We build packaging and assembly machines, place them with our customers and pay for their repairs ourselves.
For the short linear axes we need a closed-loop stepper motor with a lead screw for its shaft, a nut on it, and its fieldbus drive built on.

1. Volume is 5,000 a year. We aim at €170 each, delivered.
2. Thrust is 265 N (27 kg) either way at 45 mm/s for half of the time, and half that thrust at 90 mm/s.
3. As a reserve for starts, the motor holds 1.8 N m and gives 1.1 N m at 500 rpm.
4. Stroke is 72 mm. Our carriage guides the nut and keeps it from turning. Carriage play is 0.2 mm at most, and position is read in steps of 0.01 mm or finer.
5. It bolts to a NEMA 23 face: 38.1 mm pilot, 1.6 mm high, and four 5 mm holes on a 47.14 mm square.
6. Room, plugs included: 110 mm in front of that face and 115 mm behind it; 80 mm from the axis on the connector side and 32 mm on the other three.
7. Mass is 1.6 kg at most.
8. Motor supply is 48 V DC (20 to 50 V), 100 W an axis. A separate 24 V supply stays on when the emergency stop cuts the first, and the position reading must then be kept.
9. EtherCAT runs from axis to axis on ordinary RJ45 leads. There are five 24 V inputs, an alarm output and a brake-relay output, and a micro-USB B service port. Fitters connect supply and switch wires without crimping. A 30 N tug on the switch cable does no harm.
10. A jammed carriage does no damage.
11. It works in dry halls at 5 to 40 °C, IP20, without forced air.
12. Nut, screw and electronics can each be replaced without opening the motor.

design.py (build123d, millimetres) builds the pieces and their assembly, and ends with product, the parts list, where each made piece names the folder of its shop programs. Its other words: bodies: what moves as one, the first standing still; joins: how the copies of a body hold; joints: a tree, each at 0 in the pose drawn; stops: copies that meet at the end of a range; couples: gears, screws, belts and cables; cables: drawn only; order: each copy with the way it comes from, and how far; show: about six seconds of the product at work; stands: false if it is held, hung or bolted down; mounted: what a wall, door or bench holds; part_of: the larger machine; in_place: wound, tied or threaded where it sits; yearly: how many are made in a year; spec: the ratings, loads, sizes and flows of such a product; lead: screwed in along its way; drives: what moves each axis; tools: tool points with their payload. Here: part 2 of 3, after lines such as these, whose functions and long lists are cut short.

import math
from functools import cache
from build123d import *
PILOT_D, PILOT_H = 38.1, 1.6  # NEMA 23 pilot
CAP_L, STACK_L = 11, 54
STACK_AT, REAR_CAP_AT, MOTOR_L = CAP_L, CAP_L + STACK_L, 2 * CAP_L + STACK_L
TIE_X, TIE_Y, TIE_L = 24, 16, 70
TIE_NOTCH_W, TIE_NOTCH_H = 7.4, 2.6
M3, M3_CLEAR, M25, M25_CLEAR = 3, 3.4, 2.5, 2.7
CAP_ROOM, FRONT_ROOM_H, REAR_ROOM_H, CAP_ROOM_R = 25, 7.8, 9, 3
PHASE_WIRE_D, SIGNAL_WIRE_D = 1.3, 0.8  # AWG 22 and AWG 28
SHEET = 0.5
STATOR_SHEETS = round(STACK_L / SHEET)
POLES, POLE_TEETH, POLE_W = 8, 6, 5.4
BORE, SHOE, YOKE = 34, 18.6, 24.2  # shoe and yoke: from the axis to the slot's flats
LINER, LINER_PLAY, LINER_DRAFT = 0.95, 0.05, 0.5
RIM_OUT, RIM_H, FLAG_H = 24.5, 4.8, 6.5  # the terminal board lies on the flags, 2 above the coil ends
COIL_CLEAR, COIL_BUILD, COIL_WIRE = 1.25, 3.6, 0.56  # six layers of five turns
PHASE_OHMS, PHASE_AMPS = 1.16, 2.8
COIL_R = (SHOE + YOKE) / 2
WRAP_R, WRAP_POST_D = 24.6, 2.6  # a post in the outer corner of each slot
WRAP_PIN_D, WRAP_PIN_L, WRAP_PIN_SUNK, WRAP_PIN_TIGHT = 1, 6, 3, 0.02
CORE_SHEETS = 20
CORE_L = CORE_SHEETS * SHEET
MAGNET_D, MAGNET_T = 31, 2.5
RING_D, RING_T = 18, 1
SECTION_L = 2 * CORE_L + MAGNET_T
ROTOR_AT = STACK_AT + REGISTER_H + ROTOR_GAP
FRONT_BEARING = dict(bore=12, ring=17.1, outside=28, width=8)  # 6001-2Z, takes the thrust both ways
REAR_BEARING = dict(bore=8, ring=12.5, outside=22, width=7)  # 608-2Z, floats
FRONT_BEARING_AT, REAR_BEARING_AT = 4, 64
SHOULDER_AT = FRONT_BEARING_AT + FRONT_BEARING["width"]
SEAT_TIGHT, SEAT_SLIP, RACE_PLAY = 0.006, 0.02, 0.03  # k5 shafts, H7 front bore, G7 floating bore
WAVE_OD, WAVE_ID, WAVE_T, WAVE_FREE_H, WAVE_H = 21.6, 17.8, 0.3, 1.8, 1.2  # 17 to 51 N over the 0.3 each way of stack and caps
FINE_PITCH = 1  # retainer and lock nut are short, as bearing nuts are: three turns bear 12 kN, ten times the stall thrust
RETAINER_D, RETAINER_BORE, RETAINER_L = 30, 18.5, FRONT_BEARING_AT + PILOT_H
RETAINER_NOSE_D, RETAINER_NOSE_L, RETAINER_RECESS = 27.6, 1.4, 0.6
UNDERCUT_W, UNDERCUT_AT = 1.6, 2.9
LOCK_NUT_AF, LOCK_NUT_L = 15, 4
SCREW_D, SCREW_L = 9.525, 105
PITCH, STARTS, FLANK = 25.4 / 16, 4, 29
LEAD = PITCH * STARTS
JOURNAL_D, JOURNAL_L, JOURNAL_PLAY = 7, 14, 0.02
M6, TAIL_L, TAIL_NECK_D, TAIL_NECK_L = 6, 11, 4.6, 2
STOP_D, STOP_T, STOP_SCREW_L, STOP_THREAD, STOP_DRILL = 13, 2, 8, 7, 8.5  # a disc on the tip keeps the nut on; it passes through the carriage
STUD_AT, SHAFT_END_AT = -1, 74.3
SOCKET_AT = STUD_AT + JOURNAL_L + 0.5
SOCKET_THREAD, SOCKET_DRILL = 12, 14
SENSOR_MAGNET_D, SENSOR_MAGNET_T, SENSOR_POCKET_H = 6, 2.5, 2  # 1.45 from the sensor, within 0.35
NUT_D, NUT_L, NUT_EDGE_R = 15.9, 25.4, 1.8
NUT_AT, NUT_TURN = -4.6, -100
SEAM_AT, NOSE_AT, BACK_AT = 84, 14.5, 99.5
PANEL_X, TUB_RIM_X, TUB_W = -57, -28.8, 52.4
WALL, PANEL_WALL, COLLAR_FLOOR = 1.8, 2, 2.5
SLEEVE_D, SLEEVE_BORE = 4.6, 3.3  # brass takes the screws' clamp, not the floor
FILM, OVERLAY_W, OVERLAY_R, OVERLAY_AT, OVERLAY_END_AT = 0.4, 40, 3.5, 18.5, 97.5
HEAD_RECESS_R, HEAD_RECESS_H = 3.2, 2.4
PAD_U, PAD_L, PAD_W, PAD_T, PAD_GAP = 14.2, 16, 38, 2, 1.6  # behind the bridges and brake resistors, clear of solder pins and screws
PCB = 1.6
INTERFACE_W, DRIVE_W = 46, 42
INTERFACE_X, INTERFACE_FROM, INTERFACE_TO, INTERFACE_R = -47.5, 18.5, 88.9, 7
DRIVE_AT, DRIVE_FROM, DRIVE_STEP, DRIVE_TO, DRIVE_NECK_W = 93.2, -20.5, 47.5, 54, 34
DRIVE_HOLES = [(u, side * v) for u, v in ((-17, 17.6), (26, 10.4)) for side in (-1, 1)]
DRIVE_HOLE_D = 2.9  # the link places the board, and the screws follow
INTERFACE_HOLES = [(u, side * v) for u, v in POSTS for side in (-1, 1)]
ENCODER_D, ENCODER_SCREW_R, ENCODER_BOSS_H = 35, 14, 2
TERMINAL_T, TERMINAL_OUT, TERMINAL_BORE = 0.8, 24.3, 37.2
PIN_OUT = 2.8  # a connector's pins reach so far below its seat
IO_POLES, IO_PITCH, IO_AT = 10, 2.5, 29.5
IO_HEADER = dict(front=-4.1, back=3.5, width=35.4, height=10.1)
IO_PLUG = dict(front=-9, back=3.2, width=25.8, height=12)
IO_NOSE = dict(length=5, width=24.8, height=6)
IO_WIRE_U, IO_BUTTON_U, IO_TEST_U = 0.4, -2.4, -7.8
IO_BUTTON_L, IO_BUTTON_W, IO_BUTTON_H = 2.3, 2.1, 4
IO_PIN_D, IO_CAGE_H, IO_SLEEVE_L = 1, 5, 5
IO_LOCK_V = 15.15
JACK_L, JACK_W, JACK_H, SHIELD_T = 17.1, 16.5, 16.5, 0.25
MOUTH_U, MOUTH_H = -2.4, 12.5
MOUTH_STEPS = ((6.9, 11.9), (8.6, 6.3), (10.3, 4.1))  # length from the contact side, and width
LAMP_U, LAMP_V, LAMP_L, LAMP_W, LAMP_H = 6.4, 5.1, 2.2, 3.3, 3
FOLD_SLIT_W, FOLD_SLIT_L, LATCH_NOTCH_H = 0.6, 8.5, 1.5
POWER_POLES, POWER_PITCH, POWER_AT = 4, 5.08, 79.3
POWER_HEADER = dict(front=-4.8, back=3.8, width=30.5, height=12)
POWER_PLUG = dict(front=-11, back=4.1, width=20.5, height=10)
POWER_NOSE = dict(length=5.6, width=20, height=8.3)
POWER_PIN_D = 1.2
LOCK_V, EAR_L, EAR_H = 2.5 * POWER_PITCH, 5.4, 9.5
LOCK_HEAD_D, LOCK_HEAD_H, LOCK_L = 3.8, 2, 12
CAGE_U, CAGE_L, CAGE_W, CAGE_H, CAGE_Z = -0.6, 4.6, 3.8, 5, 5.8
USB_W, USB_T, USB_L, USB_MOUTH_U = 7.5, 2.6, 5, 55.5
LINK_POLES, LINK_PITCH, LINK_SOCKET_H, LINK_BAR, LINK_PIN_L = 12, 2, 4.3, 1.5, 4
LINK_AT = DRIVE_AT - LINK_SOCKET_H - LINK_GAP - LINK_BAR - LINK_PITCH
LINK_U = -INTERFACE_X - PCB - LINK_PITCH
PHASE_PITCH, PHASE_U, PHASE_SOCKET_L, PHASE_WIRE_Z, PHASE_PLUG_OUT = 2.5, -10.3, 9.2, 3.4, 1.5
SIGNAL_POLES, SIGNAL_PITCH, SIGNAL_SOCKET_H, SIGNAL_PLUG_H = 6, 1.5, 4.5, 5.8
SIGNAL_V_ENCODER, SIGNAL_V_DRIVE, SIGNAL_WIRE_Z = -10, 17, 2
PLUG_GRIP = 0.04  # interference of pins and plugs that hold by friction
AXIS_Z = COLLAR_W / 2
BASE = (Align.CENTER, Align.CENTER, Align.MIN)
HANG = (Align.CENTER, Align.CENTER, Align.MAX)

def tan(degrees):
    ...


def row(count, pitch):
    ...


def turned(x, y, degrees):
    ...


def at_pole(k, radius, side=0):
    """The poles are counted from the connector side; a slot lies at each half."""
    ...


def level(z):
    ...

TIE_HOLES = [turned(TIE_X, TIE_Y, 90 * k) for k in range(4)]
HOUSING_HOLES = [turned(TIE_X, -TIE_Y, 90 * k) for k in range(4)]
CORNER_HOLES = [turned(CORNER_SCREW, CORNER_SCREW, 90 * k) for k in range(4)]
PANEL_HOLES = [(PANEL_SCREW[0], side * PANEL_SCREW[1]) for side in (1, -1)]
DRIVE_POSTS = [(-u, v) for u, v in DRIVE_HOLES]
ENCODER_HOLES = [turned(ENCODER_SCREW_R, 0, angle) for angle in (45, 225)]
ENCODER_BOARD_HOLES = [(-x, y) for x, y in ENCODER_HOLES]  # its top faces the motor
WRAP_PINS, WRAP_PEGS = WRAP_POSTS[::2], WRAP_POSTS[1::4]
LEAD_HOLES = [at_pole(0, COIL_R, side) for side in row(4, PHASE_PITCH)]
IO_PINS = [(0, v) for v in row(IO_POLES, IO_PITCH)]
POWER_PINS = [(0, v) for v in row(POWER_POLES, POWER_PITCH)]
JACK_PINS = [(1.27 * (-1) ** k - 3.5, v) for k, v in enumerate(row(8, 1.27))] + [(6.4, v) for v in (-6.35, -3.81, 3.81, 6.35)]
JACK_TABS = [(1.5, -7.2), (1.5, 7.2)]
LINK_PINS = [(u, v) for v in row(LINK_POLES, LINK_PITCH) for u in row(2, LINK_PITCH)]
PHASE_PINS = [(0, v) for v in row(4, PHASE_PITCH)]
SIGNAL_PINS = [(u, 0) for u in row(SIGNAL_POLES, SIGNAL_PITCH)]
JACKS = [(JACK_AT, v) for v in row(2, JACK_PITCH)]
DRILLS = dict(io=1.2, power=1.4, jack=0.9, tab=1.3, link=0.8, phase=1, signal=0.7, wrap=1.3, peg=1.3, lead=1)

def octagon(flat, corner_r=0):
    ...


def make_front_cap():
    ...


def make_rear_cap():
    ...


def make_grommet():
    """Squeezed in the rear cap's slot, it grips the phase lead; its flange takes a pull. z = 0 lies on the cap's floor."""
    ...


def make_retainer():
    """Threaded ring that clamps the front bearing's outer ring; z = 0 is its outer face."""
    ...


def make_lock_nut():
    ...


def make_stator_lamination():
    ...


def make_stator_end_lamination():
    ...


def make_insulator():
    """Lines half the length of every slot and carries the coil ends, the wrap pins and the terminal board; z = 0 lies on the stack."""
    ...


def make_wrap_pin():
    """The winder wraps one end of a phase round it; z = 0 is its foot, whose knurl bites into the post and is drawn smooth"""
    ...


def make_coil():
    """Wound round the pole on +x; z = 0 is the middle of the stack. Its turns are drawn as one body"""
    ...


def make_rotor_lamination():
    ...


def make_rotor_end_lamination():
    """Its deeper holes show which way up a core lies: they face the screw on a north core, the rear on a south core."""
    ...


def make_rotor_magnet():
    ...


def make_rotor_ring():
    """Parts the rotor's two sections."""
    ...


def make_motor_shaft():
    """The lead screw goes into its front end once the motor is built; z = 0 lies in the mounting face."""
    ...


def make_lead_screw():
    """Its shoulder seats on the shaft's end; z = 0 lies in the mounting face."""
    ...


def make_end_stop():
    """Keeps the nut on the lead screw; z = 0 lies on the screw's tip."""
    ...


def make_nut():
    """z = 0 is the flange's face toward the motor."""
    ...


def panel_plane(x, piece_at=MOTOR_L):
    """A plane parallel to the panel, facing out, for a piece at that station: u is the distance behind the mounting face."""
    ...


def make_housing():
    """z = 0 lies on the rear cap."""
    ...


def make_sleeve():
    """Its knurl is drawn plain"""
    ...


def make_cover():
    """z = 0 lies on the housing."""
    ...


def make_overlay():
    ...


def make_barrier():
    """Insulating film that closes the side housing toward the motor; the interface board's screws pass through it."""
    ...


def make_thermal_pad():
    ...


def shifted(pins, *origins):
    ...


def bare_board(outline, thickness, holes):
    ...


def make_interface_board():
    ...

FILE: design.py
def drive_outline():
    with BuildSketch() as outline:
        with Locations((DRIVE_FROM, 0)):
            Rectangle(DRIVE_STEP - DRIVE_FROM, DRIVE_W, align=(Align.MIN, Align.CENTER))
            Rectangle(DRIVE_TO - DRIVE_FROM, DRIVE_NECK_W, align=(Align.MIN, Align.CENTER))
        fillet(outline.vertices(), 2)
    return outline.sketch


def make_drive_board():
    return bare_board(drive_outline(), PCB, [
        (DRIVE_HOLE_D, DRIVE_HOLES), (DRILLS["link"], shifted(LINK_PINS, (LINK_U, 0))), (DRILLS["phase"], shifted(PHASE_PINS, (PHASE_U, 0))),
        (DRILLS["signal"], shifted(SIGNAL_PINS, (0, SIGNAL_V_DRIVE)))])


def encoder_outline():
    with BuildSketch() as outline:
        Circle(ENCODER_D / 2)
    return outline.sketch


def make_encoder_board():
    return bare_board(encoder_outline(), PCB, [(M25_CLEAR, ENCODER_BOARD_HOLES), (DRILLS["signal"], shifted(SIGNAL_PINS, (0, SIGNAL_V_ENCODER)))])


def terminal_outline():
    with BuildSketch() as outline:
        add(octagon(TERMINAL_OUT, 2))
        Circle(TERMINAL_BORE / 2, mode=Mode.SUBTRACT)
    return outline.sketch


def make_terminal_board():
    return bare_board(terminal_outline(), TERMINAL_T, [(DRILLS["wrap"], WRAP_PINS), (DRILLS["peg"], WRAP_PEGS), (DRILLS["lead"], LEAD_HOLES)])


# ---------------------------------------------------------------- bought connectors; z = 0 is the board's face, or the header's mouth


def block(size):
    with BuildPart() as body:
        with Locations((size["front"], 0)):
            Box(size["back"] - size["front"], size["width"], size["height"], align=(Align.MIN, Align.CENTER, Align.MIN))
    return body.part


def nose(size, play=0):
    """What of a plug enters its header, with a key along one side."""
    with BuildPart() as body:
        Box(size["length"] + play, size["width"] + play, size["height"] + play, align=HANG)
        with Locations((-size["length"] / 2, size["width"] / 4)):
            Box(1.2 + play, 1.5 + play, size["height"] + play, align=HANG)
    return body.part


def make_header_pin(size, pin_d):
    with BuildPart() as pin, Locations((0, 0, -PIN_OUT)):
        Cylinder(pin_d / 2, PIN_OUT + size["height"] - 2, align=BASE)
    return pin.part


def header(size, nose_size, pins, pin_d):
    with BuildPart() as body:
        add(block(size))
        with Locations((0, 0, size["height"])):
            add(nose(nose_size, 0.06), mode=Mode.SUBTRACT)
        with Locations(*pins):
            add(make_header_pin(size, pin_d - PLUG_GRIP), mode=Mode.SUBTRACT)
    return body.part


def make_io_header():
    with BuildPart() as body:
        add(header(IO_HEADER, IO_NOSE, IO_PINS, IO_PIN_D))
        with Locations(*[(0, side * IO_LOCK_V, IO_HEADER["height"]) for side in (-1, 1)]):
            Cylinder(M25 / 2, 7, align=HANG, mode=Mode.SUBTRACT)
    return body.part


def io_contact_blank():
    with BuildPart() as blank:
        Box(2.5, 1.8, IO_CAGE_H, align=BASE)
        Cylinder(IO_PIN_D / 2 + 0.3, IO_SLEEVE_L, align=HANG)
    return blank.part


def make_io_contact():
    """Spring cage for the wire, and the slit sleeve whose two jaws grip the header's pin."""
    with BuildPart() as contact:
        add(io_contact_blank())
        Cylinder((IO_PIN_D - PLUG_GRIP) / 2, IO_SLEEVE_L, align=HANG, mode=Mode.SUBTRACT)
        Box(0.3, 2 * IO_PIN_D, IO_SLEEVE_L, align=HANG, mode=Mode.SUBTRACT)
        with Locations((IO_WIRE_U / 2, 0, IO_CAGE_H)):
            Box(1.6, 1.3, IO_CAGE_H - 1, align=HANG, mode=Mode.SUBTRACT)
    return contact.part


def make_io_plug():
    top = IO_PLUG["height"]
    with BuildPart() as plug:
        add(block(IO_PLUG))
        chamfer(plug.edges().filter_by(Axis.Y).group_by(Axis.Z)[-1], 0.4)
        with Locations((IO_TEST_U - 1, 0, top)):  # the ledge with the test holes
            Box(4, IO_PLUG["width"], 0.5, align=HANG, mode=Mode.SUBTRACT)
        Box(EAR_L, IO_HEADER["width"], EAR_H, align=BASE)
        with Locations(*[(0, side * IO_LOCK_V, EAR_H) for side in (-1, 1)]):
            CounterBoreHole(M25_CLEAR / 2, LOCK_HEAD_D / 2 + 0.15, LOCK_HEAD_H)
        add(nose(IO_NOSE))
        with Locations(*IO_PINS):
            Cylinder(IO_PIN_D / 2, IO_NOSE["height"], align=HANG, mode=Mode.SUBTRACT)
            add(io_contact_blank(), mode=Mode.SUBTRACT)
        with BuildSketch(level(top)):
            with Locations(*shifted(IO_PINS, (IO_WIRE_U, 0))):
                RectangleRounded(2.5, 2.05, 0.9)
            with Locations(*shifted(IO_PINS, (IO_TEST_U, 0))):
                Circle(0.6)
        extrude(amount=IO_CAGE_H - top, mode=Mode.SUBTRACT)
        with Locations(*[(IO_BUTTON_U, v, top) for _, v in IO_PINS]):
            Box(IO_BUTTON_L, IO_BUTTON_W, IO_BUTTON_H - 1, align=HANG, mode=Mode.SUBTRACT)
    return plug.part


def make_io_release():
    with BuildPart() as button:
        Box(IO_BUTTON_L, IO_BUTTON_W, IO_BUTTON_H, align=BASE)
        with Locations((0, 0, IO_BUTTON_H)):  # groove for a screwdriver
            Box(0.7, IO_BUTTON_W, 0.5, align=HANG, mode=Mode.SUBTRACT)
        chamfer(button.edges().filter_by(Axis.Y).group_by(Axis.Z)[-1], 0.2)
    return button.part


def make_power_header():
    with BuildPart() as body:
        add(header(POWER_HEADER, POWER_NOSE, POWER_PINS, POWER_PIN_D))
        with Locations(*[(0, side * LOCK_V, POWER_HEADER["height"]) for side in (-1, 1)]):
            Cylinder(M25 / 2, 7, align=HANG, mode=Mode.SUBTRACT)
    return body.part


def make_power_clamp():
    """Wire cage and its screw; the origin is the middle of the cage."""
    with BuildPart() as clamp:
        Box(CAGE_L, CAGE_W, CAGE_H)
        with Locations((0.3, 0, CAGE_H / 2)):
            Box(2.2, 2.4, 1.2, align=HANG, mode=Mode.SUBTRACT)
        with BuildSketch(Plane.YZ):
            Circle(1.7)
        extrude(amount=POWER_PLUG["front"] - CAGE_U + 1.5)
        with Locations((POWER_PLUG["front"] - CAGE_U + 1.5, 0, 0)):
            Box(1.6, 0.6, 4, mode=Mode.SUBTRACT)
    return clamp.part


def make_power_plug():
    top, front, back = POWER_PLUG["height"], POWER_PLUG["front"], POWER_PLUG["back"]
    with BuildPart() as plug:
        add(block(POWER_PLUG))
        chamfer(plug.edges().filter_by(Axis.Y).group_by(Axis.Z)[-1].sort_by(Axis.X)[0], 1)
        with Locations((back, 0, top)):
            Box(2.8, POWER_PLUG["width"], 1.5, align=HANG, mode=Mode.SUBTRACT)
        with BuildSketch(level(top)), Locations(*[(front + 4.6, v) for v in row(POWER_POLES - 1, POWER_PITCH)]):
            Rectangle(4.8, 0.7)
        extrude(amount=-0.7, mode=Mode.SUBTRACT)
        with Locations((front + 4.6, 0, top)):  # field for the pole numbers
            Box(4.8, POWER_PLUG["width"] - 1, 0.2, align=HANG, mode=Mode.SUBTRACT)
        Box(EAR_L, POWER_HEADER["width"], min(EAR_H, top - 1.5), align=BASE)
        with Locations(*[(0, side * (POWER_HEADER["width"] + POWER_PLUG["width"]) / 4) for side in (-1, 1)]):
            Box(EAR_L, (POWER_HEADER["width"] - POWER_PLUG["width"]) / 2, EAR_H, align=BASE)
        with Locations(*[(0, side * LOCK_V, EAR_H) for side in (-1, 1)]):
            CounterBoreHole(M25_CLEAR / 2, LOCK_HEAD_D / 2 + 0.15, LOCK_HEAD_H)
        add(nose(POWER_NOSE))
        with Locations(*POWER_PINS):
            Cylinder(POWER_PIN_D / 2, POWER_NOSE["height"], align=HANG, mode=Mode.SUBTRACT)
        with BuildSketch(level(top)), Locations(*shifted(POWER_PINS, (CAGE_U, 0))):  # wire funnels
            Rectangle(4.4, 3.7)
        extrude(amount=CAGE_Z + CAGE_H / 2 - top, taper=18, mode=Mode.SUBTRACT)
        with Locations(*[(CAGE_U, v, CAGE_Z) for _, v in POWER_PINS]):
            Box(CAGE_L, CAGE_W, CAGE_H, mode=Mode.SUBTRACT)
        with BuildSketch(Plane.YZ.offset(CAGE_U)), Locations(*[(v, CAGE_Z) for _, v in POWER_PINS]):
            Circle(1.8)
        extrude(amount=front - CAGE_U, mode=Mode.SUBTRACT)
    return plug.part


def make_lock_screw():
    with BuildPart() as screw:
        Cylinder(LOCK_HEAD_D / 2, LOCK_HEAD_H, align=BASE)
        fillet(screw.edges().group_by(Axis.Z)[-1], 0.4)
        Cylinder(M25 / 2, LOCK_L, align=HANG)
        with Locations((0, 0, LOCK_HEAD_H)):
            Box(LOCK_HEAD_D + 1, 0.6, 0.8, align=HANG, mode=Mode.SUBTRACT)
    return screw.part


def jack_mouth():
    with BuildSketch() as mouth, Locations((MOUTH_U, 0)):
        for length, width in MOUTH_STEPS:
            Rectangle(length, width, align=(Align.MIN, Align.CENTER))
    return mouth.sketch


def latch_notch():
    """Where the plug's latch leaves the jack."""
    with BuildPart() as notch, Locations((JACK_L / 2, 0, JACK_H)):
        Box(2, MOUTH_STEPS[-1][1], LATCH_NOTCH_H, align=HANG)
    return notch.part


def make_jack_body():
    top = JACK_H - SHIELD_T
    with BuildPart() as body:
        Box(JACK_L - 2 * SHIELD_T, JACK_W - 2 * SHIELD_T, top, align=BASE)
        extrude(level(top) * jack_mouth(), -MOUTH_H, mode=Mode.SUBTRACT)
        add(latch_notch(), mode=Mode.SUBTRACT)
        with Locations((MOUTH_U + 1.3, 0, top - MOUTH_H)):  # comb of the eight contacts
            Box(2.6, MOUTH_STEPS[0][1], 3, align=BASE)
        with Locations(*[(MOUTH_U + 1.3, v, top - MOUTH_H) for v in row(8, 1.02)]):
            Box(2.6, 0.5, 3, align=BASE, mode=Mode.SUBTRACT)
        with Locations(*[(LAMP_U, side * LAMP_V, top) for side in (-1, 1)]):
            Box(LAMP_L, LAMP_W, LAMP_H - SHIELD_T, align=HANG, mode=Mode.SUBTRACT)
        with Locations(*JACK_PINS):
            Cylinder(0.3, PIN_OUT, align=HANG)
        with Locations(*JACK_TABS):
            Cylinder(0.55, PIN_OUT, align=HANG)
    return body.part


def make_jack_shield():
    width = MOUTH_STEPS[0][1] + 0.7
    with BuildPart() as shield:
        Box(JACK_L, JACK_W, JACK_H, align=BASE)
        fillet(shield.edges().group_by(Axis.Z)[-1], 0.3)
        Box(JACK_L - 2 * SHIELD_T, JACK_W - 2 * SHIELD_T, JACK_H - SHIELD_T, align=BASE, mode=Mode.SUBTRACT)
        with BuildSketch(level(JACK_H)):
            add(jack_mouth())
            with Locations((MOUTH_U - 0.1, 0)):
                Rectangle(LAMP_U + LAMP_L / 2 - MOUTH_U + 0.1, width, align=(Align.MIN, Align.CENTER))
            with Locations((LAMP_U, 0)):
                Rectangle(LAMP_L, 2 * LAMP_V + LAMP_W)
            with Locations((MOUTH_U + 3.2, 0)), GridLocations(2.6, 0, 2, 1):  # slits beside the earthing fingers
                Rectangle(0.4, width + 1.2)
            with Locations((-JACK_L / 2, 0)):  # slit along the fold of the shield's lid
                Rectangle(2 * FOLD_SLIT_W, FOLD_SLIT_L)
        extrude(amount=-SHIELD_T, mode=Mode.SUBTRACT)
        add(latch_notch(), mode=Mode.SUBTRACT)
    return shield.part


def make_jack_lamp():
    with BuildPart() as lamp:
        Box(LAMP_L, LAMP_W, LAMP_H, align=HANG)
        fillet(lamp.edges().group_by(Axis.Z)[-1], 0.5)
    return lamp.part


def make_usb_socket():
    """Lies on the board with its mouth at u = 0, facing +u."""
    def section(inset):
        half, low, high = USB_W / 2 - inset, inset, USB_T - inset
        return (-half + 0.9, low), (half - 0.9, low), (half, low + 0.9), (half, high), (-half, high), (-half, low + 0.9)
    with BuildPart() as socket:
        with BuildSketch(Plane.YZ):
            Polygon(*section(0), align=None)
        extrude(amount=-USB_L)
        with BuildSketch(Plane.YZ):
            Polygon(*section(0.3), align=None)
        extrude(amount=1.4 - USB_L, mode=Mode.SUBTRACT)
        with Locations((-USB_L / 2 - 0.3, 0, USB_T - 0.9)):
            Box(USB_L - 1.4, 5, 0.6)
    return socket.part


def make_link_header():
    """Right-angle pins; the origin is the middle of the solder pins, and the contacts point to +u."""
    with BuildPart() as strip:
        with Locations((LINK_PITCH, 0)):
            Box(LINK_BAR, LINK_POLES * LINK_PITCH, 2 * LINK_PITCH, align=(Align.MIN, Align.CENTER, Align.MIN))
        for u, z in zip(row(2, LINK_PITCH), (1.5 * LINK_PITCH, 0.5 * LINK_PITCH)):
            with Locations(*[(u, v, z + 0.25) for v in row(LINK_POLES, LINK_PITCH)]):
                Box(0.5, 0.5, z + 0.25 + PIN_OUT, align=HANG)
                Box(LINK_PITCH + LINK_BAR + LINK_PIN_L - u, 0.5, 0.5, align=(Align.MIN, Align.CENTER, Align.MAX))
    return strip.part


def make_link_socket():
    with BuildPart() as socket:
        Box(2 * LINK_PITCH, LINK_POLES * LINK_PITCH + 0.4, LINK_SOCKET_H, align=BASE)
        with Locations(*[(u, v, LINK_SOCKET_H) for u, v in LINK_PINS]):
            Box(0.55, 0.55, LINK_PIN_L, align=HANG, mode=Mode.SUBTRACT)
        with BuildSketch(level(LINK_SOCKET_H)), Locations(*LINK_PINS):
            Rectangle(1.4, 1.4)
        extrude(amount=-0.5, taper=45, mode=Mode.SUBTRACT)
        with Locations(*LINK_PINS):
            Cylinder(0.3, PIN_OUT, align=HANG)
    return socket.part


def make_phase_plug(play=0):
    """Keyed by two ribs; the origin is the middle of its socket's mouth, and it enters toward -u."""
    with BuildPart() as plug:
        Box(6.2 + play, 10.7 + play, 4.1 + play, align=(Align.MAX, Align.CENTER, Align.CENTER))
        with Locations(*[(0, v, 2.3) for v in row(2, 3 * PHASE_PITCH)]):
            Box(6.2 + play, 1 + play, 1, align=(Align.MAX, Align.CENTER, Align.CENTER))
        Box(PHASE_PLUG_OUT, 12.3, 5.4, align=(Align.MIN, Align.CENTER, Align.CENTER))
    return plug.part


def make_phase_socket():
    with BuildPart() as socket:
        add(block(dict(front=-2.3, back=PHASE_SOCKET_L, width=12.4, height=6.1)))
        with Locations((PHASE_SOCKET_L, 0, PHASE_WIRE_Z)):
            add(make_phase_plug(-PLUG_GRIP), mode=Mode.SUBTRACT)
        with Locations(*PHASE_PINS):
            Cylinder(0.4, PIN_OUT, align=HANG)
    return socket.part


def make_signal_plug(play=0):
    """Keyed by a rib; the origin is its socket's."""
    with BuildPart() as plug:
        with Locations((0, 0, 1)):
            Box(9.3 + play, 2.3 + play, SIGNAL_SOCKET_H - 1, align=BASE)
            with Locations((0, 1.35)):
                Box(1.5 + play, 0.8, SIGNAL_SOCKET_H - 1, align=BASE)
        with Locations((0, 0, SIGNAL_SOCKET_H)):
            Box(10.5, 3.4, SIGNAL_PLUG_H - SIGNAL_SOCKET_H, align=BASE)
    return plug.part


def make_signal_socket():
    with BuildPart() as socket:
        Box(10.5, 3.5, SIGNAL_SOCKET_H, align=BASE)
        add(make_signal_plug(-PLUG_GRIP), mode=Mode.SUBTRACT)
        with Locations(*SIGNAL_PINS):
            Cylinder(0.25, PIN_OUT, align=HANG)
    return socket.part


SIDE_ENTRY = Pos(0, 0, SIGNAL_WIRE_Z) * Rot(-90, 0, 180)  # the plug in a socket whose mouth faces +v


def make_signal_side_socket():
    with BuildPart() as socket:
        with Locations((0, SIGNAL_SOCKET_H)):
            Box(10.5, 6, 2 * SIGNAL_WIRE_Z, align=(Align.CENTER, Align.MAX, Align.MIN))
        add(SIDE_ENTRY * make_signal_plug(-PLUG_GRIP), mode=Mode.SUBTRACT)
        with Locations(*SIGNAL_PINS):
            Cylinder(0.25, PIN_OUT, align=HANG)
    return socket.part


# ---------------------------------------------------------------- standard parts


def ball_track(size, play=0):
    """The row of balls, drawn as one ring that runs in the inner race"""
    ball_r = size["width"] / 4
    with BuildPart() as track, Locations((0, 0, size["width"] / 2)):
        Torus(size["ring"] / 2 + 0.6 * ball_r, ball_r + play)
    return track.part


def make_inner_ring(size):
    with BuildPart() as ring:
        Cylinder(size["ring"] / 2, size["width"], align=BASE)
        Hole(size["bore"] / 2)
        chamfer(ring.edges().filter_by(GeomType.CIRCLE).sort_by(SortBy.RADIUS)[:2], 0.3)
        add(ball_track(size, RACE_PLAY), mode=Mode.SUBTRACT)
    return ring.part


def make_outer_ring(size):
    with BuildPart() as ring:
        Cylinder(size["outside"] / 2, size["width"], align=BASE)
        chamfer(ring.edges().filter_by(GeomType.CIRCLE), 0.3)
        Hole(size["ring"] / 2 + 0.3)
        add(ball_track(size))
    return ring.part


def make_wave_washer():
    """Three waves, at their free height."""
    def wave(radius):
        rise = (WAVE_FREE_H - WAVE_T) / 2
        return Edge.make_spline([(*turned(radius, 0, a), rise + rise * math.cos(math.radians(3 * a))) for a in range(0, 360, 10)], periodic=True)
    with BuildPart() as washer:
        extrude(Face.make_surface_from_curves(wave(WAVE_ID / 2), wave(WAVE_OD / 2)), amount=WAVE_T, dir=(0, 0, 1))
    return washer.part


def make_sensor_magnet():
    with BuildPart() as magnet:
        Cylinder(SENSOR_MAGNET_D / 2, SENSOR_MAGNET_T, align=BASE)
        chamfer(magnet.edges().filter_by(GeomType.CIRCLE), 0.2)
    return magnet.part


PAN_HEADS = {M3: (5.6, 2.4), M25: (5, 2.1)}
WASHER_T, COVER_SCREW_L, POST_SCREW_L, HOUSING_SCREW_L, BOARD_SCREW_L = 0.5, 22, 8, 10, 6


def make_pan_screw(d, length, washer=0):
    """ISO 7045 head with a cross recess; washer is the thickness of a captive washer."""
    head_d, head_h = PAN_HEADS[d]
    with BuildPart() as screw:
        with Locations((0, 0, washer)):
            Cylinder(head_d / 2, head_h, align=BASE)
        fillet(screw.edges().group_by(Axis.Z)[-1], head_h / 2)
        if washer:
            Cylinder(head_d / 2 - 0.4, washer, align=BASE)
        Cylinder(d / 2, length - washer, align=HANG)
        chamfer(screw.edges().group_by(Axis.Z)[0], 0.12 * d)
        with BuildSketch(level(washer + head_h)):
            Rectangle(d, 0.7)
            Rectangle(0.7, d)
        extrude(amount=-0.6 * head_h, mode=Mode.SUBTRACT)
    return screw.part


# ---------------------------------------------------------------- where the pieces stand

MOTOR = Location(Plane(origin=(0, 0, AXIS_Z), x_dir=(0, 1, 0), z_dir=(1, 0, 0)))
OVER = Rot(180, 0, 0)
# The rotor stands so that the screw's grooves face the nut's ridges.
ROTOR_TURN = (NUT_TURN + 360 * (-SCREW_L - NUT_AT + PITCH / 2) / LEAD) % (360 / STARTS)


def at(station, x=0, y=0):
    return MOTOR * Pos(x, y, station)


def on_rotor(station):
    return at(station) * Rot(0, 0, ROTOR_TURN)


def on_panel(x, u=0, v=0):
    return at(MOTOR_L) * Location(panel_plane(x)) * Pos(u, v)


def facing_motor(station, u=0, v=0):
    return at(station) * Rot(0, 180, 0) * Pos(u, v)


def core_places():
    """The end sheets of the four cores: north, south, south, north; the south cores are turned over."""
    starts = [ROTOR_AT + section * (SECTION_L + RING_T) + core * (CORE_L + MAGNET_T) for section in (0, 1) for core in (0, 1)]
    return [on_rotor(start + CORE_L) * OVER if over else on_rotor(start) for start, over in zip(starts, (False, True, True, False))]


ENCODER_BACK_AT = MOTOR_L + ENCODER_BOSS_H + PCB
TERMINAL_AT = REAR_CAP_AT + FLAG_H
IO_MOUTH_X, POWER_MOUTH_X = INTERFACE_X - IO_HEADER["height"], INTERFACE_X - POWER_HEADER["height"]

if __name__ == "__main__":
    stator_sheet, rotor_sheet, rotor_end_sheet = make_stator_lamination(), make_rotor_lamination(), make_rotor_end_lamination()
    insulator, wrap_pin, coil, rotor_magnet, sleeve = make_insulator(), make_wrap_pin(), make_coil(), make_rotor_magnet(), make_sleeve()
    jack_body, jack_shield, jack_lamp = make_jack_body(), make_jack_shield(), make_jack_lamp()
    contact, release, clamp, lock_screw = make_io_contact(), make_io_release(), make_power_clamp(), make_lock_screw()
    io_pin, power_pin = make_header_pin(IO_HEADER, IO_PIN_D), make_header_pin(POWER_HEADER, POWER_PIN_D)
    signal_plug = make_signal_plug()
    tie_screw, housing_screw, board_screw = make_pan_screw(M3, TIE_L), make_pan_screw(M3, HOUSING_SCREW_L), make_pan_screw(M25, BOARD_SCREW_L)
    post_screw, cover_screw = make_pan_screw(M25, POST_SCREW_L), make_pan_screw(M3, COVER_SCREW_L, WASHER_T)
    assembly = Compound(children=[
        at(0) * make_front_cap(),  # Front cap-1
        at(FRONT_BEARING_AT) * make_outer_ring(FRONT_BEARING),  # Front bearing outer ring-1
        at(FRONT_BEARING_AT) * make_inner_ring(FRONT_BEARING),  # Front bearing inner ring-1
        at(-PILOT_H) * make_retainer(),  # Bearing retainer-1
        at(STACK_AT) * make_stator_end_lamination(),  # Stator end lamination-1
        *[at(STACK_AT + k * SHEET) * stator_sheet for k in range(1, STATOR_SHEETS)],  # Stator lamination
        at(STACK_AT) * OVER * insulator,  # Insulator-1
        at(REAR_CAP_AT) * insulator,  # Insulator-2
        *[at(REAR_CAP_AT + RIM_H - WRAP_PIN_SUNK, x, y) * wrap_pin for x, y in WRAP_PINS],  # Wrap pin
        *[at(STACK_AT + STACK_L / 2) * Rot(0, 0, 180 + k * 360 / POLES) * coil for k in range(POLES)],  # Coil
        at(TERMINAL_AT) * make_terminal_board(),  # Terminal board-1
        at(REAR_CAP_AT) * make_rear_cap(),  # Rear cap-1
        at(REAR_CAP_AT + REAR_ROOM_H) * make_grommet(),  # Lead grommet-1
        at(REAR_BEARING_AT) * make_outer_ring(REAR_BEARING),  # Rear bearing outer ring-1
        at(REAR_BEARING_AT) * make_inner_ring(REAR_BEARING),  # Rear bearing inner ring-1
        at(REAR_BEARING_AT + REAR_BEARING["width"] - (WAVE_FREE_H - WAVE_H) / 2) * make_wave_washer(),  # Wave washer-1
        *[at(TIE_NOTCH_H, x, y) * OVER * tie_screw for x, y in TIE_HOLES],  # Tie screw
        on_rotor(0) * make_motor_shaft(),  # Motor shaft-1
        on_rotor(0) * make_lead_screw(),  # Lead screw-1
        on_rotor(-SCREW_L) * make_end_stop(),  # End stop-1
        on_rotor(-SCREW_L - STOP_T) * OVER * make_pan_screw(M3, STOP_SCREW_L),  # Stop screw-1
        on_rotor(FRONT_BEARING_AT - LOCK_NUT_L) * make_lock_nut(),  # Lock nut-1
        *[place * rotor_end_sheet for place in core_places()],  # Rotor end lamination
        *[place * Pos(0, 0, k * SHEET) * rotor_sheet for place in core_places() for k in range(1, CORE_SHEETS)],  # Rotor lamination
        *[on_rotor(ROTOR_AT + CORE_L + k * (SECTION_L + RING_T)) * rotor_magnet for k in (0, 1)],  # Rotor magnet
        on_rotor(ROTOR_AT + SECTION_L) * make_rotor_ring(),  # Rotor ring-1
        on_rotor(SHAFT_END_AT - SENSOR_POCKET_H) * make_sensor_magnet(),  # Encoder magnet-1
        at(NUT_AT) * Rot(0, 0, NUT_TURN) * make_nut(),  # Nut-1
        facing_motor(ENCODER_BACK_AT) * make_encoder_board(),  # Encoder board-1
        *[at(ENCODER_BACK_AT, x, y) * board_screw for x, y in ENCODER_HOLES],  # Board screw
        at(ENCODER_BACK_AT, 0, SIGNAL_V_ENCODER) * make_signal_socket(),  # Encoder socket-1
        at(ENCODER_BACK_AT, 0, SIGNAL_V_ENCODER) * signal_plug,  # Encoder plug-1
        at(MOTOR_L) * make_housing(),  # Drive housing-1
        *[at(MOTOR_L, x, y) * sleeve for x, y in HOUSING_HOLES],  # Housing sleeve
        *[at(MOTOR_L + COLLAR_FLOOR, x, y) * housing_screw for x, y in HOUSING_HOLES],  # Housing screw
        on_panel(TUB_RIM_X + FILM) * make_barrier(),  # Barrier film-1
        on_panel(PANEL_X + FILM) * make_overlay(),  # Panel overlay-1
        on_panel(INTERFACE_X + PCB) * make_interface_board(),  # Interface board-1
        *[on_panel(INTERFACE_X + PCB, u, v) * OVER * post_screw for u, v in INTERFACE_HOLES],  # Post screw
        on_panel(INTERFACE_X, IO_AT) * make_io_header(),  # IO header-1
        *[on_panel(INTERFACE_X, IO_AT, v) * io_pin for _, v in IO_PINS],  # IO pin
        on_panel(IO_MOUTH_X, IO_AT) * make_io_plug(),  # IO plug-1
        *[on_panel(IO_MOUTH_X, IO_AT, v) * contact for _, v in IO_PINS],  # IO contact
        *[on_panel(IO_MOUTH_X - IO_PLUG["height"] + IO_BUTTON_H - 1, IO_AT + IO_BUTTON_U, v) * release for _, v in IO_PINS],  # IO release
        *[on_panel(IO_MOUTH_X - EAR_H + LOCK_HEAD_H, IO_AT, side * IO_LOCK_V) * Rot(0, 0, 50) * lock_screw for side in (-1, 1)],  # Plug screw
        *[on_panel(INTERFACE_X, u, v) * jack_body for u, v in JACKS],  # Jack body
        *[on_panel(INTERFACE_X, u, v) * jack_shield for u, v in JACKS],  # Jack shield
        *[on_panel(INTERFACE_X - JACK_H, u + LAMP_U, v + LAMP_V) * jack_lamp for u, v in JACKS],  # Jack yellow lamp
        *[on_panel(INTERFACE_X - JACK_H, u + LAMP_U, v - LAMP_V) * jack_lamp for u, v in JACKS],  # Jack green lamp
        on_panel(INTERFACE_X, POWER_AT) * make_power_header(),  # Power header-1
        *[on_panel(INTERFACE_X, POWER_AT, v) * power_pin for _, v in POWER_PINS],  # Power pin
        on_panel(POWER_MOUTH_X, POWER_AT) * make_power_plug(),  # Power plug-1
        *[on_panel(POWER_MOUTH_X - CAGE_Z, POWER_AT + CAGE_U, v) * clamp for _, v in POWER_PINS],  # Power clamp
        *[on_panel(POWER_MOUTH_X - EAR_H + LOCK_HEAD_H, POWER_AT, side * LOCK_V) * Rot(0, 0, 50) * lock_screw for side in (-1, 1)],  # Plug screw
        on_panel(INTERFACE_X + PCB, LINK_AT) * OVER * make_link_header(),  # Link header-1
        facing_motor(DRIVE_AT + PCB) * make_drive_board(),  # Drive board-1
        *[at(DRIVE_AT + PCB, x, y) * post_screw for x, y in DRIVE_POSTS],  # Post screw
        facing_motor(DRIVE_AT, LINK_U) * make_link_socket(),  # Link socket-1
        facing_motor(DRIVE_AT, USB_MOUTH_U) * make_usb_socket(),  # Service socket-1
        facing_motor(DRIVE_AT, PHASE_U) * Rot(0, 0, 180) * make_phase_socket(),  # Phase socket-1
        facing_motor(DRIVE_AT - PHASE_WIRE_Z, PHASE_U - PHASE_SOCKET_L) * Rot(0, 0, 180) * make_phase_plug(),  # Phase plug-1

        facing_motor(DRIVE_AT, 0, SIGNAL_V_DRIVE) * make_signal_side_socket(),  # Encoder side socket-1
        facing_motor(DRIVE_AT, 0, SIGNAL_V_DRIVE) * SIDE_ENTRY * signal_plug,  # Encoder plug-2
        facing_motor(DRIVE_AT + PCB + PAD_GAP, PAD_U) * make_thermal_pad(),  # Thermal pad-1
        at(SEAM_AT) * make_cover(),  # Finned cover-1
        *[at(BACK_AT, x, y) * cover_screw for x, y in CORNER_HOLES],  # Cover screw
        *[at(BACK_AT - HEAD_RECESS_H, x, y) * cover_screw for x, y in PANEL_HOLES],  # Cover screw
    ])


def copies(piece, count, first=1):
    return [f"{piece}-{k}" for k in range(first, first + count)]


def world(x, y, station):
    return [station, x, AXIS_Z + y]


def made(folder, material, finish, **more):
    return {"folder": folder, "material": material, "finish": finish, **more}


def bought(name, material, finish, grams, **more):
    return {"bought": name, "material": material, "finish": finish, "grams": grams, **more}


def thread(male, d, pitch, start, end, x=0, y=0):
    return {"male": male, "d": d, "pitch": pitch, "from": [x, y, start], "to": [x, y, end]}


def put(way, travel, *names):
    return {"put": list(names), "from": way, "travel": travel}


def one_by_one(way, travel, names):
    return [put(way, travel, name) for name in names]


def wire(d, finish, *corners):
    """Straight from corner to corner, each (x, y, station), and bent to three diameters at each."""
    corners = [Vector(world(*corner)) for corner in corners]
    ways = [(end - start).normalized() for start, end in zip(corners, corners[1:])]
    points = [(corners[0], ways[0])]
    for corner, before, after in zip(corners[1:], ways, ways[1:]):
        leg = BEND * d * tan(before.get_angle(after) / 2)
        points += [(corner - before * leg, before), (corner + after * leg, after)]
    points.append((corners[-1], ways[-1]))
    points = [point for k, point in enumerate(points) if k == 0 or (point[0] - points[k - 1][0]).length > 0.01]
    return {"d": d, "finish": finish, "through": [["frame", list(place), list(way)] for place, way in points]}


def crossover(pole, way, height):
    """The winding wire on its way to the next pole but one, round the front insulator's flags."""
    lane, side = SHOE + LINER + 0.3, way * POLE_W / 2
    crown, station = STACK_AT - LINER - COIL_BUILD, STACK_AT - height
    return wire(COIL_WIRE, "copper", (*at_pole(pole, COIL_R, -side), crown), (*at_pole(pole, lane, side), station),
                *[(*at_pole(pole + k * way, lane, way * lane * tan(180 / POLES)), station) for k in (0, 1)],
                (*at_pole(pole + 2 * way, lane, -side), station), (*at_pole(pole + 2 * way, COIL_R, side), crown))


def winding_end(pole, way):
    """From a coil's rear end to the wrap pin in the slot beside it."""
    return wire(COIL_WIRE, "copper", (*at_pole(pole, COIL_R), REAR_CAP_AT + LINER + COIL_BUILD),
                (*at_pole(pole + way / 2, WRAP_R), REAR_CAP_AT + (RIM_H + FLAG_H) / 2))


def core_steps(sheets, way):
    return [{"put": sheets[:1]}, *one_by_one(way, 2, sheets[1:])]


def patched(d, pitch, length, grams):
    return bought(f"pan head screw M{d} x {length} with nylon locking patch", "steel", "zinc steel", grams, threads=[thread(True, d, pitch, 0, -length)])


FRONT, REAR, PANEL, FLANK_SIDE, UP = [-1, 0, 0], [1, 0, 0], [0, -1, 0], [0, 1, 0], [0, 0, 1]
STATOR = ["Stator end lamination-1", *copies("Stator lamination", STATOR_SHEETS - 1)]
CORES = [[f"Rotor end lamination-{k + 1}", *copies("Rotor lamination", CORE_SHEETS - 1, k * (CORE_SHEETS - 1) + 1)] for k in range(4)]
ROTOR_PARTS = [*[sheet for core in CORES for sheet in core], *copies("Rotor magnet", 2), "Rotor ring-1", "Encoder magnet-1"]
COILS, WINDING_PINS, SLEEVES = copies("Coil", POLES), copies("Wrap pin", len(WRAP_PINS)), copies("Housing sleeve", len(HOUSING_HOLES))
JACK_PARTS = ("Jack body", "Jack shield", "Jack yellow lamp", "Jack green lamp")
JACK_NAME = "shielded upright RJ45 jack with 100BASE-TX magnetics and two lamps"
IO_PLUG_NAME, POWER_PLUG_NAME = "spring clamp plug with flange, 10 poles, 2.5 mm, 4 A", "screw terminal plug with flange, 4 poles, 5.08 mm, 12 A"
IO_HEADER_NAME, POWER_HEADER_NAME = "upright board header with threaded flange, 10 poles, 2.5 mm, 4 A", "upright board header with threaded flange, 4 poles, 5.08 mm, 12 A"
HEADER_PINS = [*copies("IO pin", IO_POLES), *copies("Power pin", POWER_POLES)]
GREEN = "#7fd39b plastic"

# Each phase is one wire from wrap pin to wrap pin, over four poles; every other coil is wound the other way round
BEND, CROSSOVER_A, CROSSOVER_B = 3, 5.1, 5.9
WINDING = [winding_end(6, 1), *[crossover(pole, 1, CROSSOVER_A) for pole in (6, 0, 2)], winding_end(4, 1),
           winding_end(1, -1), *[crossover(pole, -1, CROSSOVER_B) for pole in (1, 7, 5)], winding_end(3, -1)]

# Both leads lie across the encoder, away from the link, and turn into sockets at the drive board's edges, in reach with the cover off
PHASE_BEND, PHASE_IN_AT, PHASE_PLUG_X = BEND * PHASE_WIRE_D, DRIVE_AT - PHASE_WIRE_Z, PHASE_SOCKET_L + PHASE_PLUG_OUT - PHASE_U
PHASE_RUN_AT = PHASE_IN_AT - 2 * PHASE_BEND
PHASE_LEAD = [wire(PHASE_WIRE_D, f"{colour} plastic", (x, y, TERMINAL_AT + TERMINAL_T), (x, y, PHASE_RUN_AT), (PHASE_PLUG_X + PHASE_BEND, y, PHASE_RUN_AT),
                   (PHASE_PLUG_X + PHASE_BEND, y, PHASE_IN_AT), (PHASE_PLUG_X, y, PHASE_IN_AT))
              for (x, y), colour in zip(LEAD_HOLES, ("black", "green", "blue", "red"))]
SIGNAL_BEND, SIGNAL_IN_AT, SIGNAL_PLUG_Y = BEND * SIGNAL_WIRE_D + 0.2, DRIVE_AT - SIGNAL_WIRE_Z, SIGNAL_V_DRIVE + SIGNAL_PLUG_H
SIGNAL_OUT_AT = ENCODER_BACK_AT + SIGNAL_PLUG_H
ENCODER_LEAD = [wire(SIGNAL_WIRE_D, f"{colour} plastic", (x, SIGNAL_V_ENCODER, SIGNAL_OUT_AT), (x, SIGNAL_V_ENCODER, SIGNAL_OUT_AT + SIGNAL_BEND),
                     (x, SIGNAL_PLUG_Y + SIGNAL_BEND, SIGNAL_IN_AT - 2 * SIGNAL_BEND), (x, SIGNAL_PLUG_Y + SIGNAL_BEND, SIGNAL_IN_AT), (x, SIGNAL_PLUG_Y, SIGNAL_IN_AT))
                for (x, _), colour in zip(SIGNAL_PINS, ("black", "white", "yellow", "green", "blue", "red"))]

# The rated thrust asks 0.39 N m, and 1 MPa of the flanks. It holds to 500 rpm at 50 % duty, and half of it at 1,000 rpm:
# 0.24 MPa m/s, where the nut's filled grade bears 0.4. The controller's current limit keeps a steady jam at 325 N, under the front bearing's 590 N,
# but not while it is raised for a start: a jam can then pass what the bearing is allowed.
RATED_THRUST, PLUG_PULL = 265, 30
TRAVEL = [NUT_AT + PILOT_H, SCREW_L + NUT_AT - NUT_L]  # from the bearing retainer to the end stop: 3 beyond the stroke at either end

product = {
    "name": "Integrated closed-loop stepper with lead screw, NEMA 23",
    "yearly": 5000,
    "part_of": "linear axis of a packaging or assembly machine",
    "pieces": {
        "Front cap": made("front_cap", "aluminium A380", "#25272d paint", threads=[thread(False, RETAINER_D, FINE_PITCH, -PILOT_H, UNDERCUT_AT)]),
        "Rear cap": made("rear_cap", "aluminium A380", "#25272d paint"),
        "Lead grommet": made("grommet", "silicone", "black rubber"),
        "Bearing retainer": made("retainer", "free-cutting steel 11SMnPb30", "blackened steel", threads=[thread(True, RETAINER_D, FINE_PITCH, 0, RETAINER_L - RETAINER_NOSE_L)]),
        "Lock nut": made("lock_nut", "free-cutting steel 11SMnPb30", "blackened steel", threads=[thread(False, FRONT_BEARING["bore"], FINE_PITCH, 0, LOCK_NUT_L)]),
        "Stator lamination": made("stator_lamination", "electrical steel M400-50A", "blackened steel"),
        "Stator end lamination": made("stator_end_lamination", "electrical steel M400-50A", "blackened steel"),
        "Insulator": made("insulator", "PA6-GF30 V0", "white plastic"),
        "Coil": bought(f"enamelled copper wire {COIL_WIRE} mm, class F, 30 turns, {PHASE_OHMS / 4} ohm, {PHASE_AMPS} A", "copper", "copper", 9.4),
        "Wrap pin": bought(f"tinned brass bobbin pin {WRAP_PIN_D} x {WRAP_PIN_L} with knurled foot, 5 A", "brass", "tin", 0.04),
        "Terminal board": made("terminal_board", "FR4", "green plastic"),
        "Motor shaft": made("motor_shaft", "stainless steel 303", "stainless steel", threads=[
            thread(True, FRONT_BEARING["bore"], FINE_PITCH, STUD_AT, UNDERCUT_AT), thread(False, M6, 1, SOCKET_AT, SOCKET_AT + SOCKET_THREAD)]),
        "Lead screw": bought(f"rolled lead screw 3/8-16 ACME, four starts, {LEAD} lead, stainless 303, {SCREW_L} long, end with pilot {JOURNAL_D} and stud M6, tip tapped M3",
                             "stainless steel 303", "stainless steel", 54,
                             threads=[thread(True, M6, 1, STUD_AT + JOURNAL_L + TAIL_NECK_L, STUD_AT + JOURNAL_L + TAIL_L),
                                      thread(False, M3, 0.5, -SCREW_L, STOP_THREAD - SCREW_L)]),
        "End stop": made("end_stop", "free-cutting steel 11SMnPb30", "blackened steel"),
        "Stop screw": bought(f"pan head screw M3 x {STOP_SCREW_L}, class 8.8, with nylon locking patch", "steel", "zinc steel", 0.7,
                             threads=[thread(True, M3, 0.5, 0, -STOP_SCREW_L)]),
        "Rotor lamination": made("rotor_lamination", "electrical steel M400-50A", "steel"),
        "Rotor end lamination": made("rotor_end_lamination", "electrical steel M400-50A", "steel"),
        "Rotor magnet": bought("ring magnet 31 x 12.1 x 2.5, magnetised along, neodymium N35SH", "neodymium", "nickel", 12),
        "Rotor ring": made("rotor_ring", "aluminium 6061-T6", "aluminium"),
        "Encoder magnet": bought("disc magnet 6 x 2.5, magnetised across, neodymium", "neodymium", "nickel", 0.5),
        "Nut": bought("three-lobed flange nut for 3/8-16 ACME with four starts, moulded in self-lubricating acetal with PTFE, greased, 330 N",
                      "acetal (POM)", "#ecd58a plastic", 7),
        "Front bearing outer ring": {"bought": "BEARING 6001"},
        "Front bearing inner ring": {"bought": "BEARING 6001"},
        "Rear bearing outer ring": {"bought": "BEARING 608"},
        "Rear bearing inner ring": {"bought": "BEARING 608"},
        "Wave washer": bought(f"wave spring washer for bearing 608, {WAVE_OD} x {WAVE_ID} x {WAVE_T}, {WAVE_FREE_H} free, 34 N at {WAVE_H}",
                              "spring steel", "bright steel", 0.28, flexible=True),
        "Tie screw": bought(f"pan head tie screw for motors M3 x {TIE_L} with nylon locking patch", "steel", "blackened steel", 4.2,
                            threads=[thread(True, M3, 0.5, 20 - TIE_L, -TIE_L)]),
        "Housing screw": patched(M3, 0.5, HOUSING_SCREW_L, 0.8),
        "Housing sleeve": bought(f"knurled brass compression limiter for M3, {SLEEVE_D} x {SLEEVE_BORE} x {COLLAR_FLOOR}", "brass", "brass", 0.18),
        "Board screw": patched(M25, 0.45, BOARD_SCREW_L, 0.4),
        "Post screw": bought("thread-forming pan head screw for plastics 2.5 x 8", "steel", "zinc steel", 0.45, threads=[thread(True, M25, -0.95, 0, -POST_SCREW_L)]),
        "Cover screw": bought("thread-forming pan head screw for plastics 3 x 22, with captive washer", "steel", "blackened steel", 1.4,
                              threads=[thread(True, M3, -1.1, 0, WASHER_T - COVER_SCREW_L)]),
        "Drive housing": made("housing", "PC-ABS V0", "#151517 plastic"),
        "Finned cover": made("cover", "aluminium A380", "#2a292b paint"),
        "Panel overlay": made("overlay", "PC", "#302e30 plastic"),
        "Barrier film": made("barrier", "PC V0", "black plastic"),
        "Thermal pad": made("thermal_pad", "silicone", "grey rubber"),
        "Encoder board": made("encoder_board", "FR4", "green plastic"),
        "Interface board": made("interface_board", "FR4", "green plastic"),
        "Drive board": made("drive_board", "FR4", "green plastic"),
        "IO header": bought(IO_HEADER_NAME, "PA6", GREEN, 2.3,
                            threads=[thread(False, M25, 0.45, IO_HEADER["height"], IO_HEADER["height"] - 7, 0, side * IO_LOCK_V) for side in (-1, 1)]),
        "IO pin": bought(IO_HEADER_NAME, "brass", "tin", 0.07),
        "IO plug": bought(IO_PLUG_NAME, "PA6", GREEN, 4.6, inside="#12482a plastic"),
        "IO contact": bought(IO_PLUG_NAME, "phosphor bronze", "tin", 0.15),
        "IO release": bought(IO_PLUG_NAME, "PA6", "#f0a830 plastic", 0.03),
        "Jack body": bought(JACK_NAME, "PBT-GF30", "black plastic", 4.5),
        "Jack shield": bought(JACK_NAME, "brass", "nickel", 2),
        "Jack yellow lamp": bought(JACK_NAME, "PC", "#b5a52a plastic", 0.03),
        "Jack green lamp": bought(JACK_NAME, "PC", "#4f8f62 plastic", 0.03),
        "Power header": bought(POWER_HEADER_NAME, "PA6", GREEN, 3,
                               threads=[thread(False, M25, 0.45, POWER_HEADER["height"], POWER_HEADER["height"] - 7, 0, side * LOCK_V) for side in (-1, 1)]),
        "Power pin": bought(POWER_HEADER_NAME, "brass", "tin", 0.12),
        "Power plug": bought(POWER_PLUG_NAME, "PA6", GREEN, 3.5),
        "Power clamp": bought(POWER_PLUG_NAME, "brass", "nickel", 0.9),
        "Plug screw": bought("slotted locking screw M2.5 x 12", "steel", "zinc steel", 0.5, threads=[thread(True, M25, 0.45, 0, -LOCK_L)]),
        "Service socket": bought("micro-USB B socket, surface mount", "stainless steel", "nickel", 0.3),
        "Link header": bought("right-angle pin header 2 x 12, 2 mm, 2 A a pin", "PA6", "black plastic", 0.9),
        "Link socket": bought("pin socket 2 x 12, 2 mm, 2 A a pin", "PA6", "black plastic", 0.9),
        "Phase socket": bought("side-entry wire-to-board socket XH, 4 poles, 2.5 mm, 3 A", "PA6", "white plastic", 0.6),
        "Phase plug": bought("keyed crimp plug XH, 4 poles, 2.5 mm, 3 A", "PA6", "white plastic", 0.4),
        "Encoder socket": bought("upright wire-to-board socket ZH, 6 poles, 1.5 mm, 1 A", "PA6", "white plastic", 0.2),
        "Encoder side socket": bought("side-entry wire-to-board socket ZH, 6 poles, 1.5 mm, 1 A", "PA6", "white plastic", 0.25),
        "Encoder plug": bought("keyed crimp plug ZH, 6 poles, 1.5 mm, 1 A", "PA6", "white plastic", 0.15),
    },
    "bodies": {
        "frame": ["Front cap-1"],
        "rotor": ["Motor shaft-1", "Lead screw-1", "End stop-1", "Stop screw-1", "Lock nut-1", *ROTOR_PARTS, "Front bearing inner ring-1", "Rear bearing inner ring-1"],
        "nut": ["Nut-1"],
    },
    "joins": [
        *[[a, b, "crimp"] for pack in (STATOR, *CORES) for a, b in zip(pack, pack[1:])],  # clinched by their pegs, in the die
        *[[name, "Motor shaft-1", "glue"] for name in ROTOR_PARTS],  # retaining compound, a core at a time
        ["Lead screw-1", "Motor shaft-1", "glue"],  # on pilot and stud; heat frees it for a new screw
        ["Front bearing inner ring-1", "Motor shaft-1", "press"], ["Rear bearing inner ring-1", "Motor shaft-1", "press"],
        ["Lock nut-1", "Motor shaft-1", "glue"], ["Bearing retainer-1", "Front cap-1", "glue"],  # medium threadlocker
        *[[name, insulator, "tie"] for name in COILS for insulator in copies("Insulator", 2)],
        ["Lead grommet-1", "Rear cap-1", "press"],
        *[[name, "Insulator-2", "press"] for name in WINDING_PINS],
        *[[name, "Terminal board-1", "solder"] for name in WINDING_PINS],
        *[[name, "Drive housing-1", "press"] for name in SLEEVES],
        *[[name, "Interface board-1", "solder"] for name in (*HEADER_PINS, "Link header-1", *copies("Jack body", 2))],
        *[[name, "Drive board-1", "solder"] for name in ("Link socket-1", "Service socket-1", "Phase socket-1", "Encoder side socket-1")],
        ["Encoder socket-1", "Encoder board-1", "solder"],
        *[[name, name.split()[0] + " header-1", "press"] for name in HEADER_PINS],
        *[[contact, pin, "clamp"] for contact, pin in zip(copies("IO contact", IO_POLES), HEADER_PINS)],
        # The inner plugs hold by their contacts and a small detent, and come off by hand
        ["Phase plug-1", "Phase socket-1", "press"],
        ["Encoder plug-1", "Encoder socket-1", "press"], ["Encoder plug-2", "Encoder side socket-1", "press"],
        ["Thermal pad-1", "Finned cover-1", "glue"],  # no glue but the pad's own tack, until the board squeezes it
        ["Barrier film-1", "Drive housing-1", "glue"],
        ["Panel overlay-1", "Drive housing-1", "glue"],  # its tail lies dry in the cover's recess, so that the cover comes off
    ],
    "joints": [
        {"name": "spin", "type": "hinge", "on": "frame", "moves": "rotor", "at": world(0, 0, SHOULDER_AT), "axis": REAR, "range": [360 * end / LEAD for end in TRAVEL]},
        # The nut has no guide of its own: the machine's carriage keeps it from turning, and it comes off by unscrewing, once the end stop is off
        {"name": "travel", "type": "slide", "on": "frame", "moves": "nut", "at": world(0, 0, NUT_AT), "axis": FRONT, "range": TRAVEL},
    ],
    "couples": [{"follows": "travel", "drive": "spin", "ratio": LEAD / 360, "starts": STARTS, "between": ["Nut-1", "Lead screw-1"]}],
    "stops": [{"joint": "travel", "at": TRAVEL[0], "between": ["Nut-1", "Bearing retainer-1"]},
              {"joint": "travel", "at": TRAVEL[1], "between": ["Nut-1", "End stop-1"]}],
    # 0.5 N m an ampere. Peak is the holding torque at 2.8 A a phase; on 48 V the rated torque lasts to 500 rpm, and 0.5 N m is left at 1,000.
    # The screw does not lock itself. After a stop the shorted windings let the rated load creep at 0.7 mm/s; with both rails dead it sinks freely,
    # so an upright axis has a brake or counterweight in the machine.
    "drives": [{"joint": "spin", "by": ["Coil-1", "Rotor magnet-1"], "rated": 1.1, "peak": 1.8, "speed": 6000, "brake": False}],
    "tools": [{"on": "Nut-1", "at": world(0, 0, NUT_AT), "payload_kg": 27}],  # the rated thrust, as a weight on an upright axis
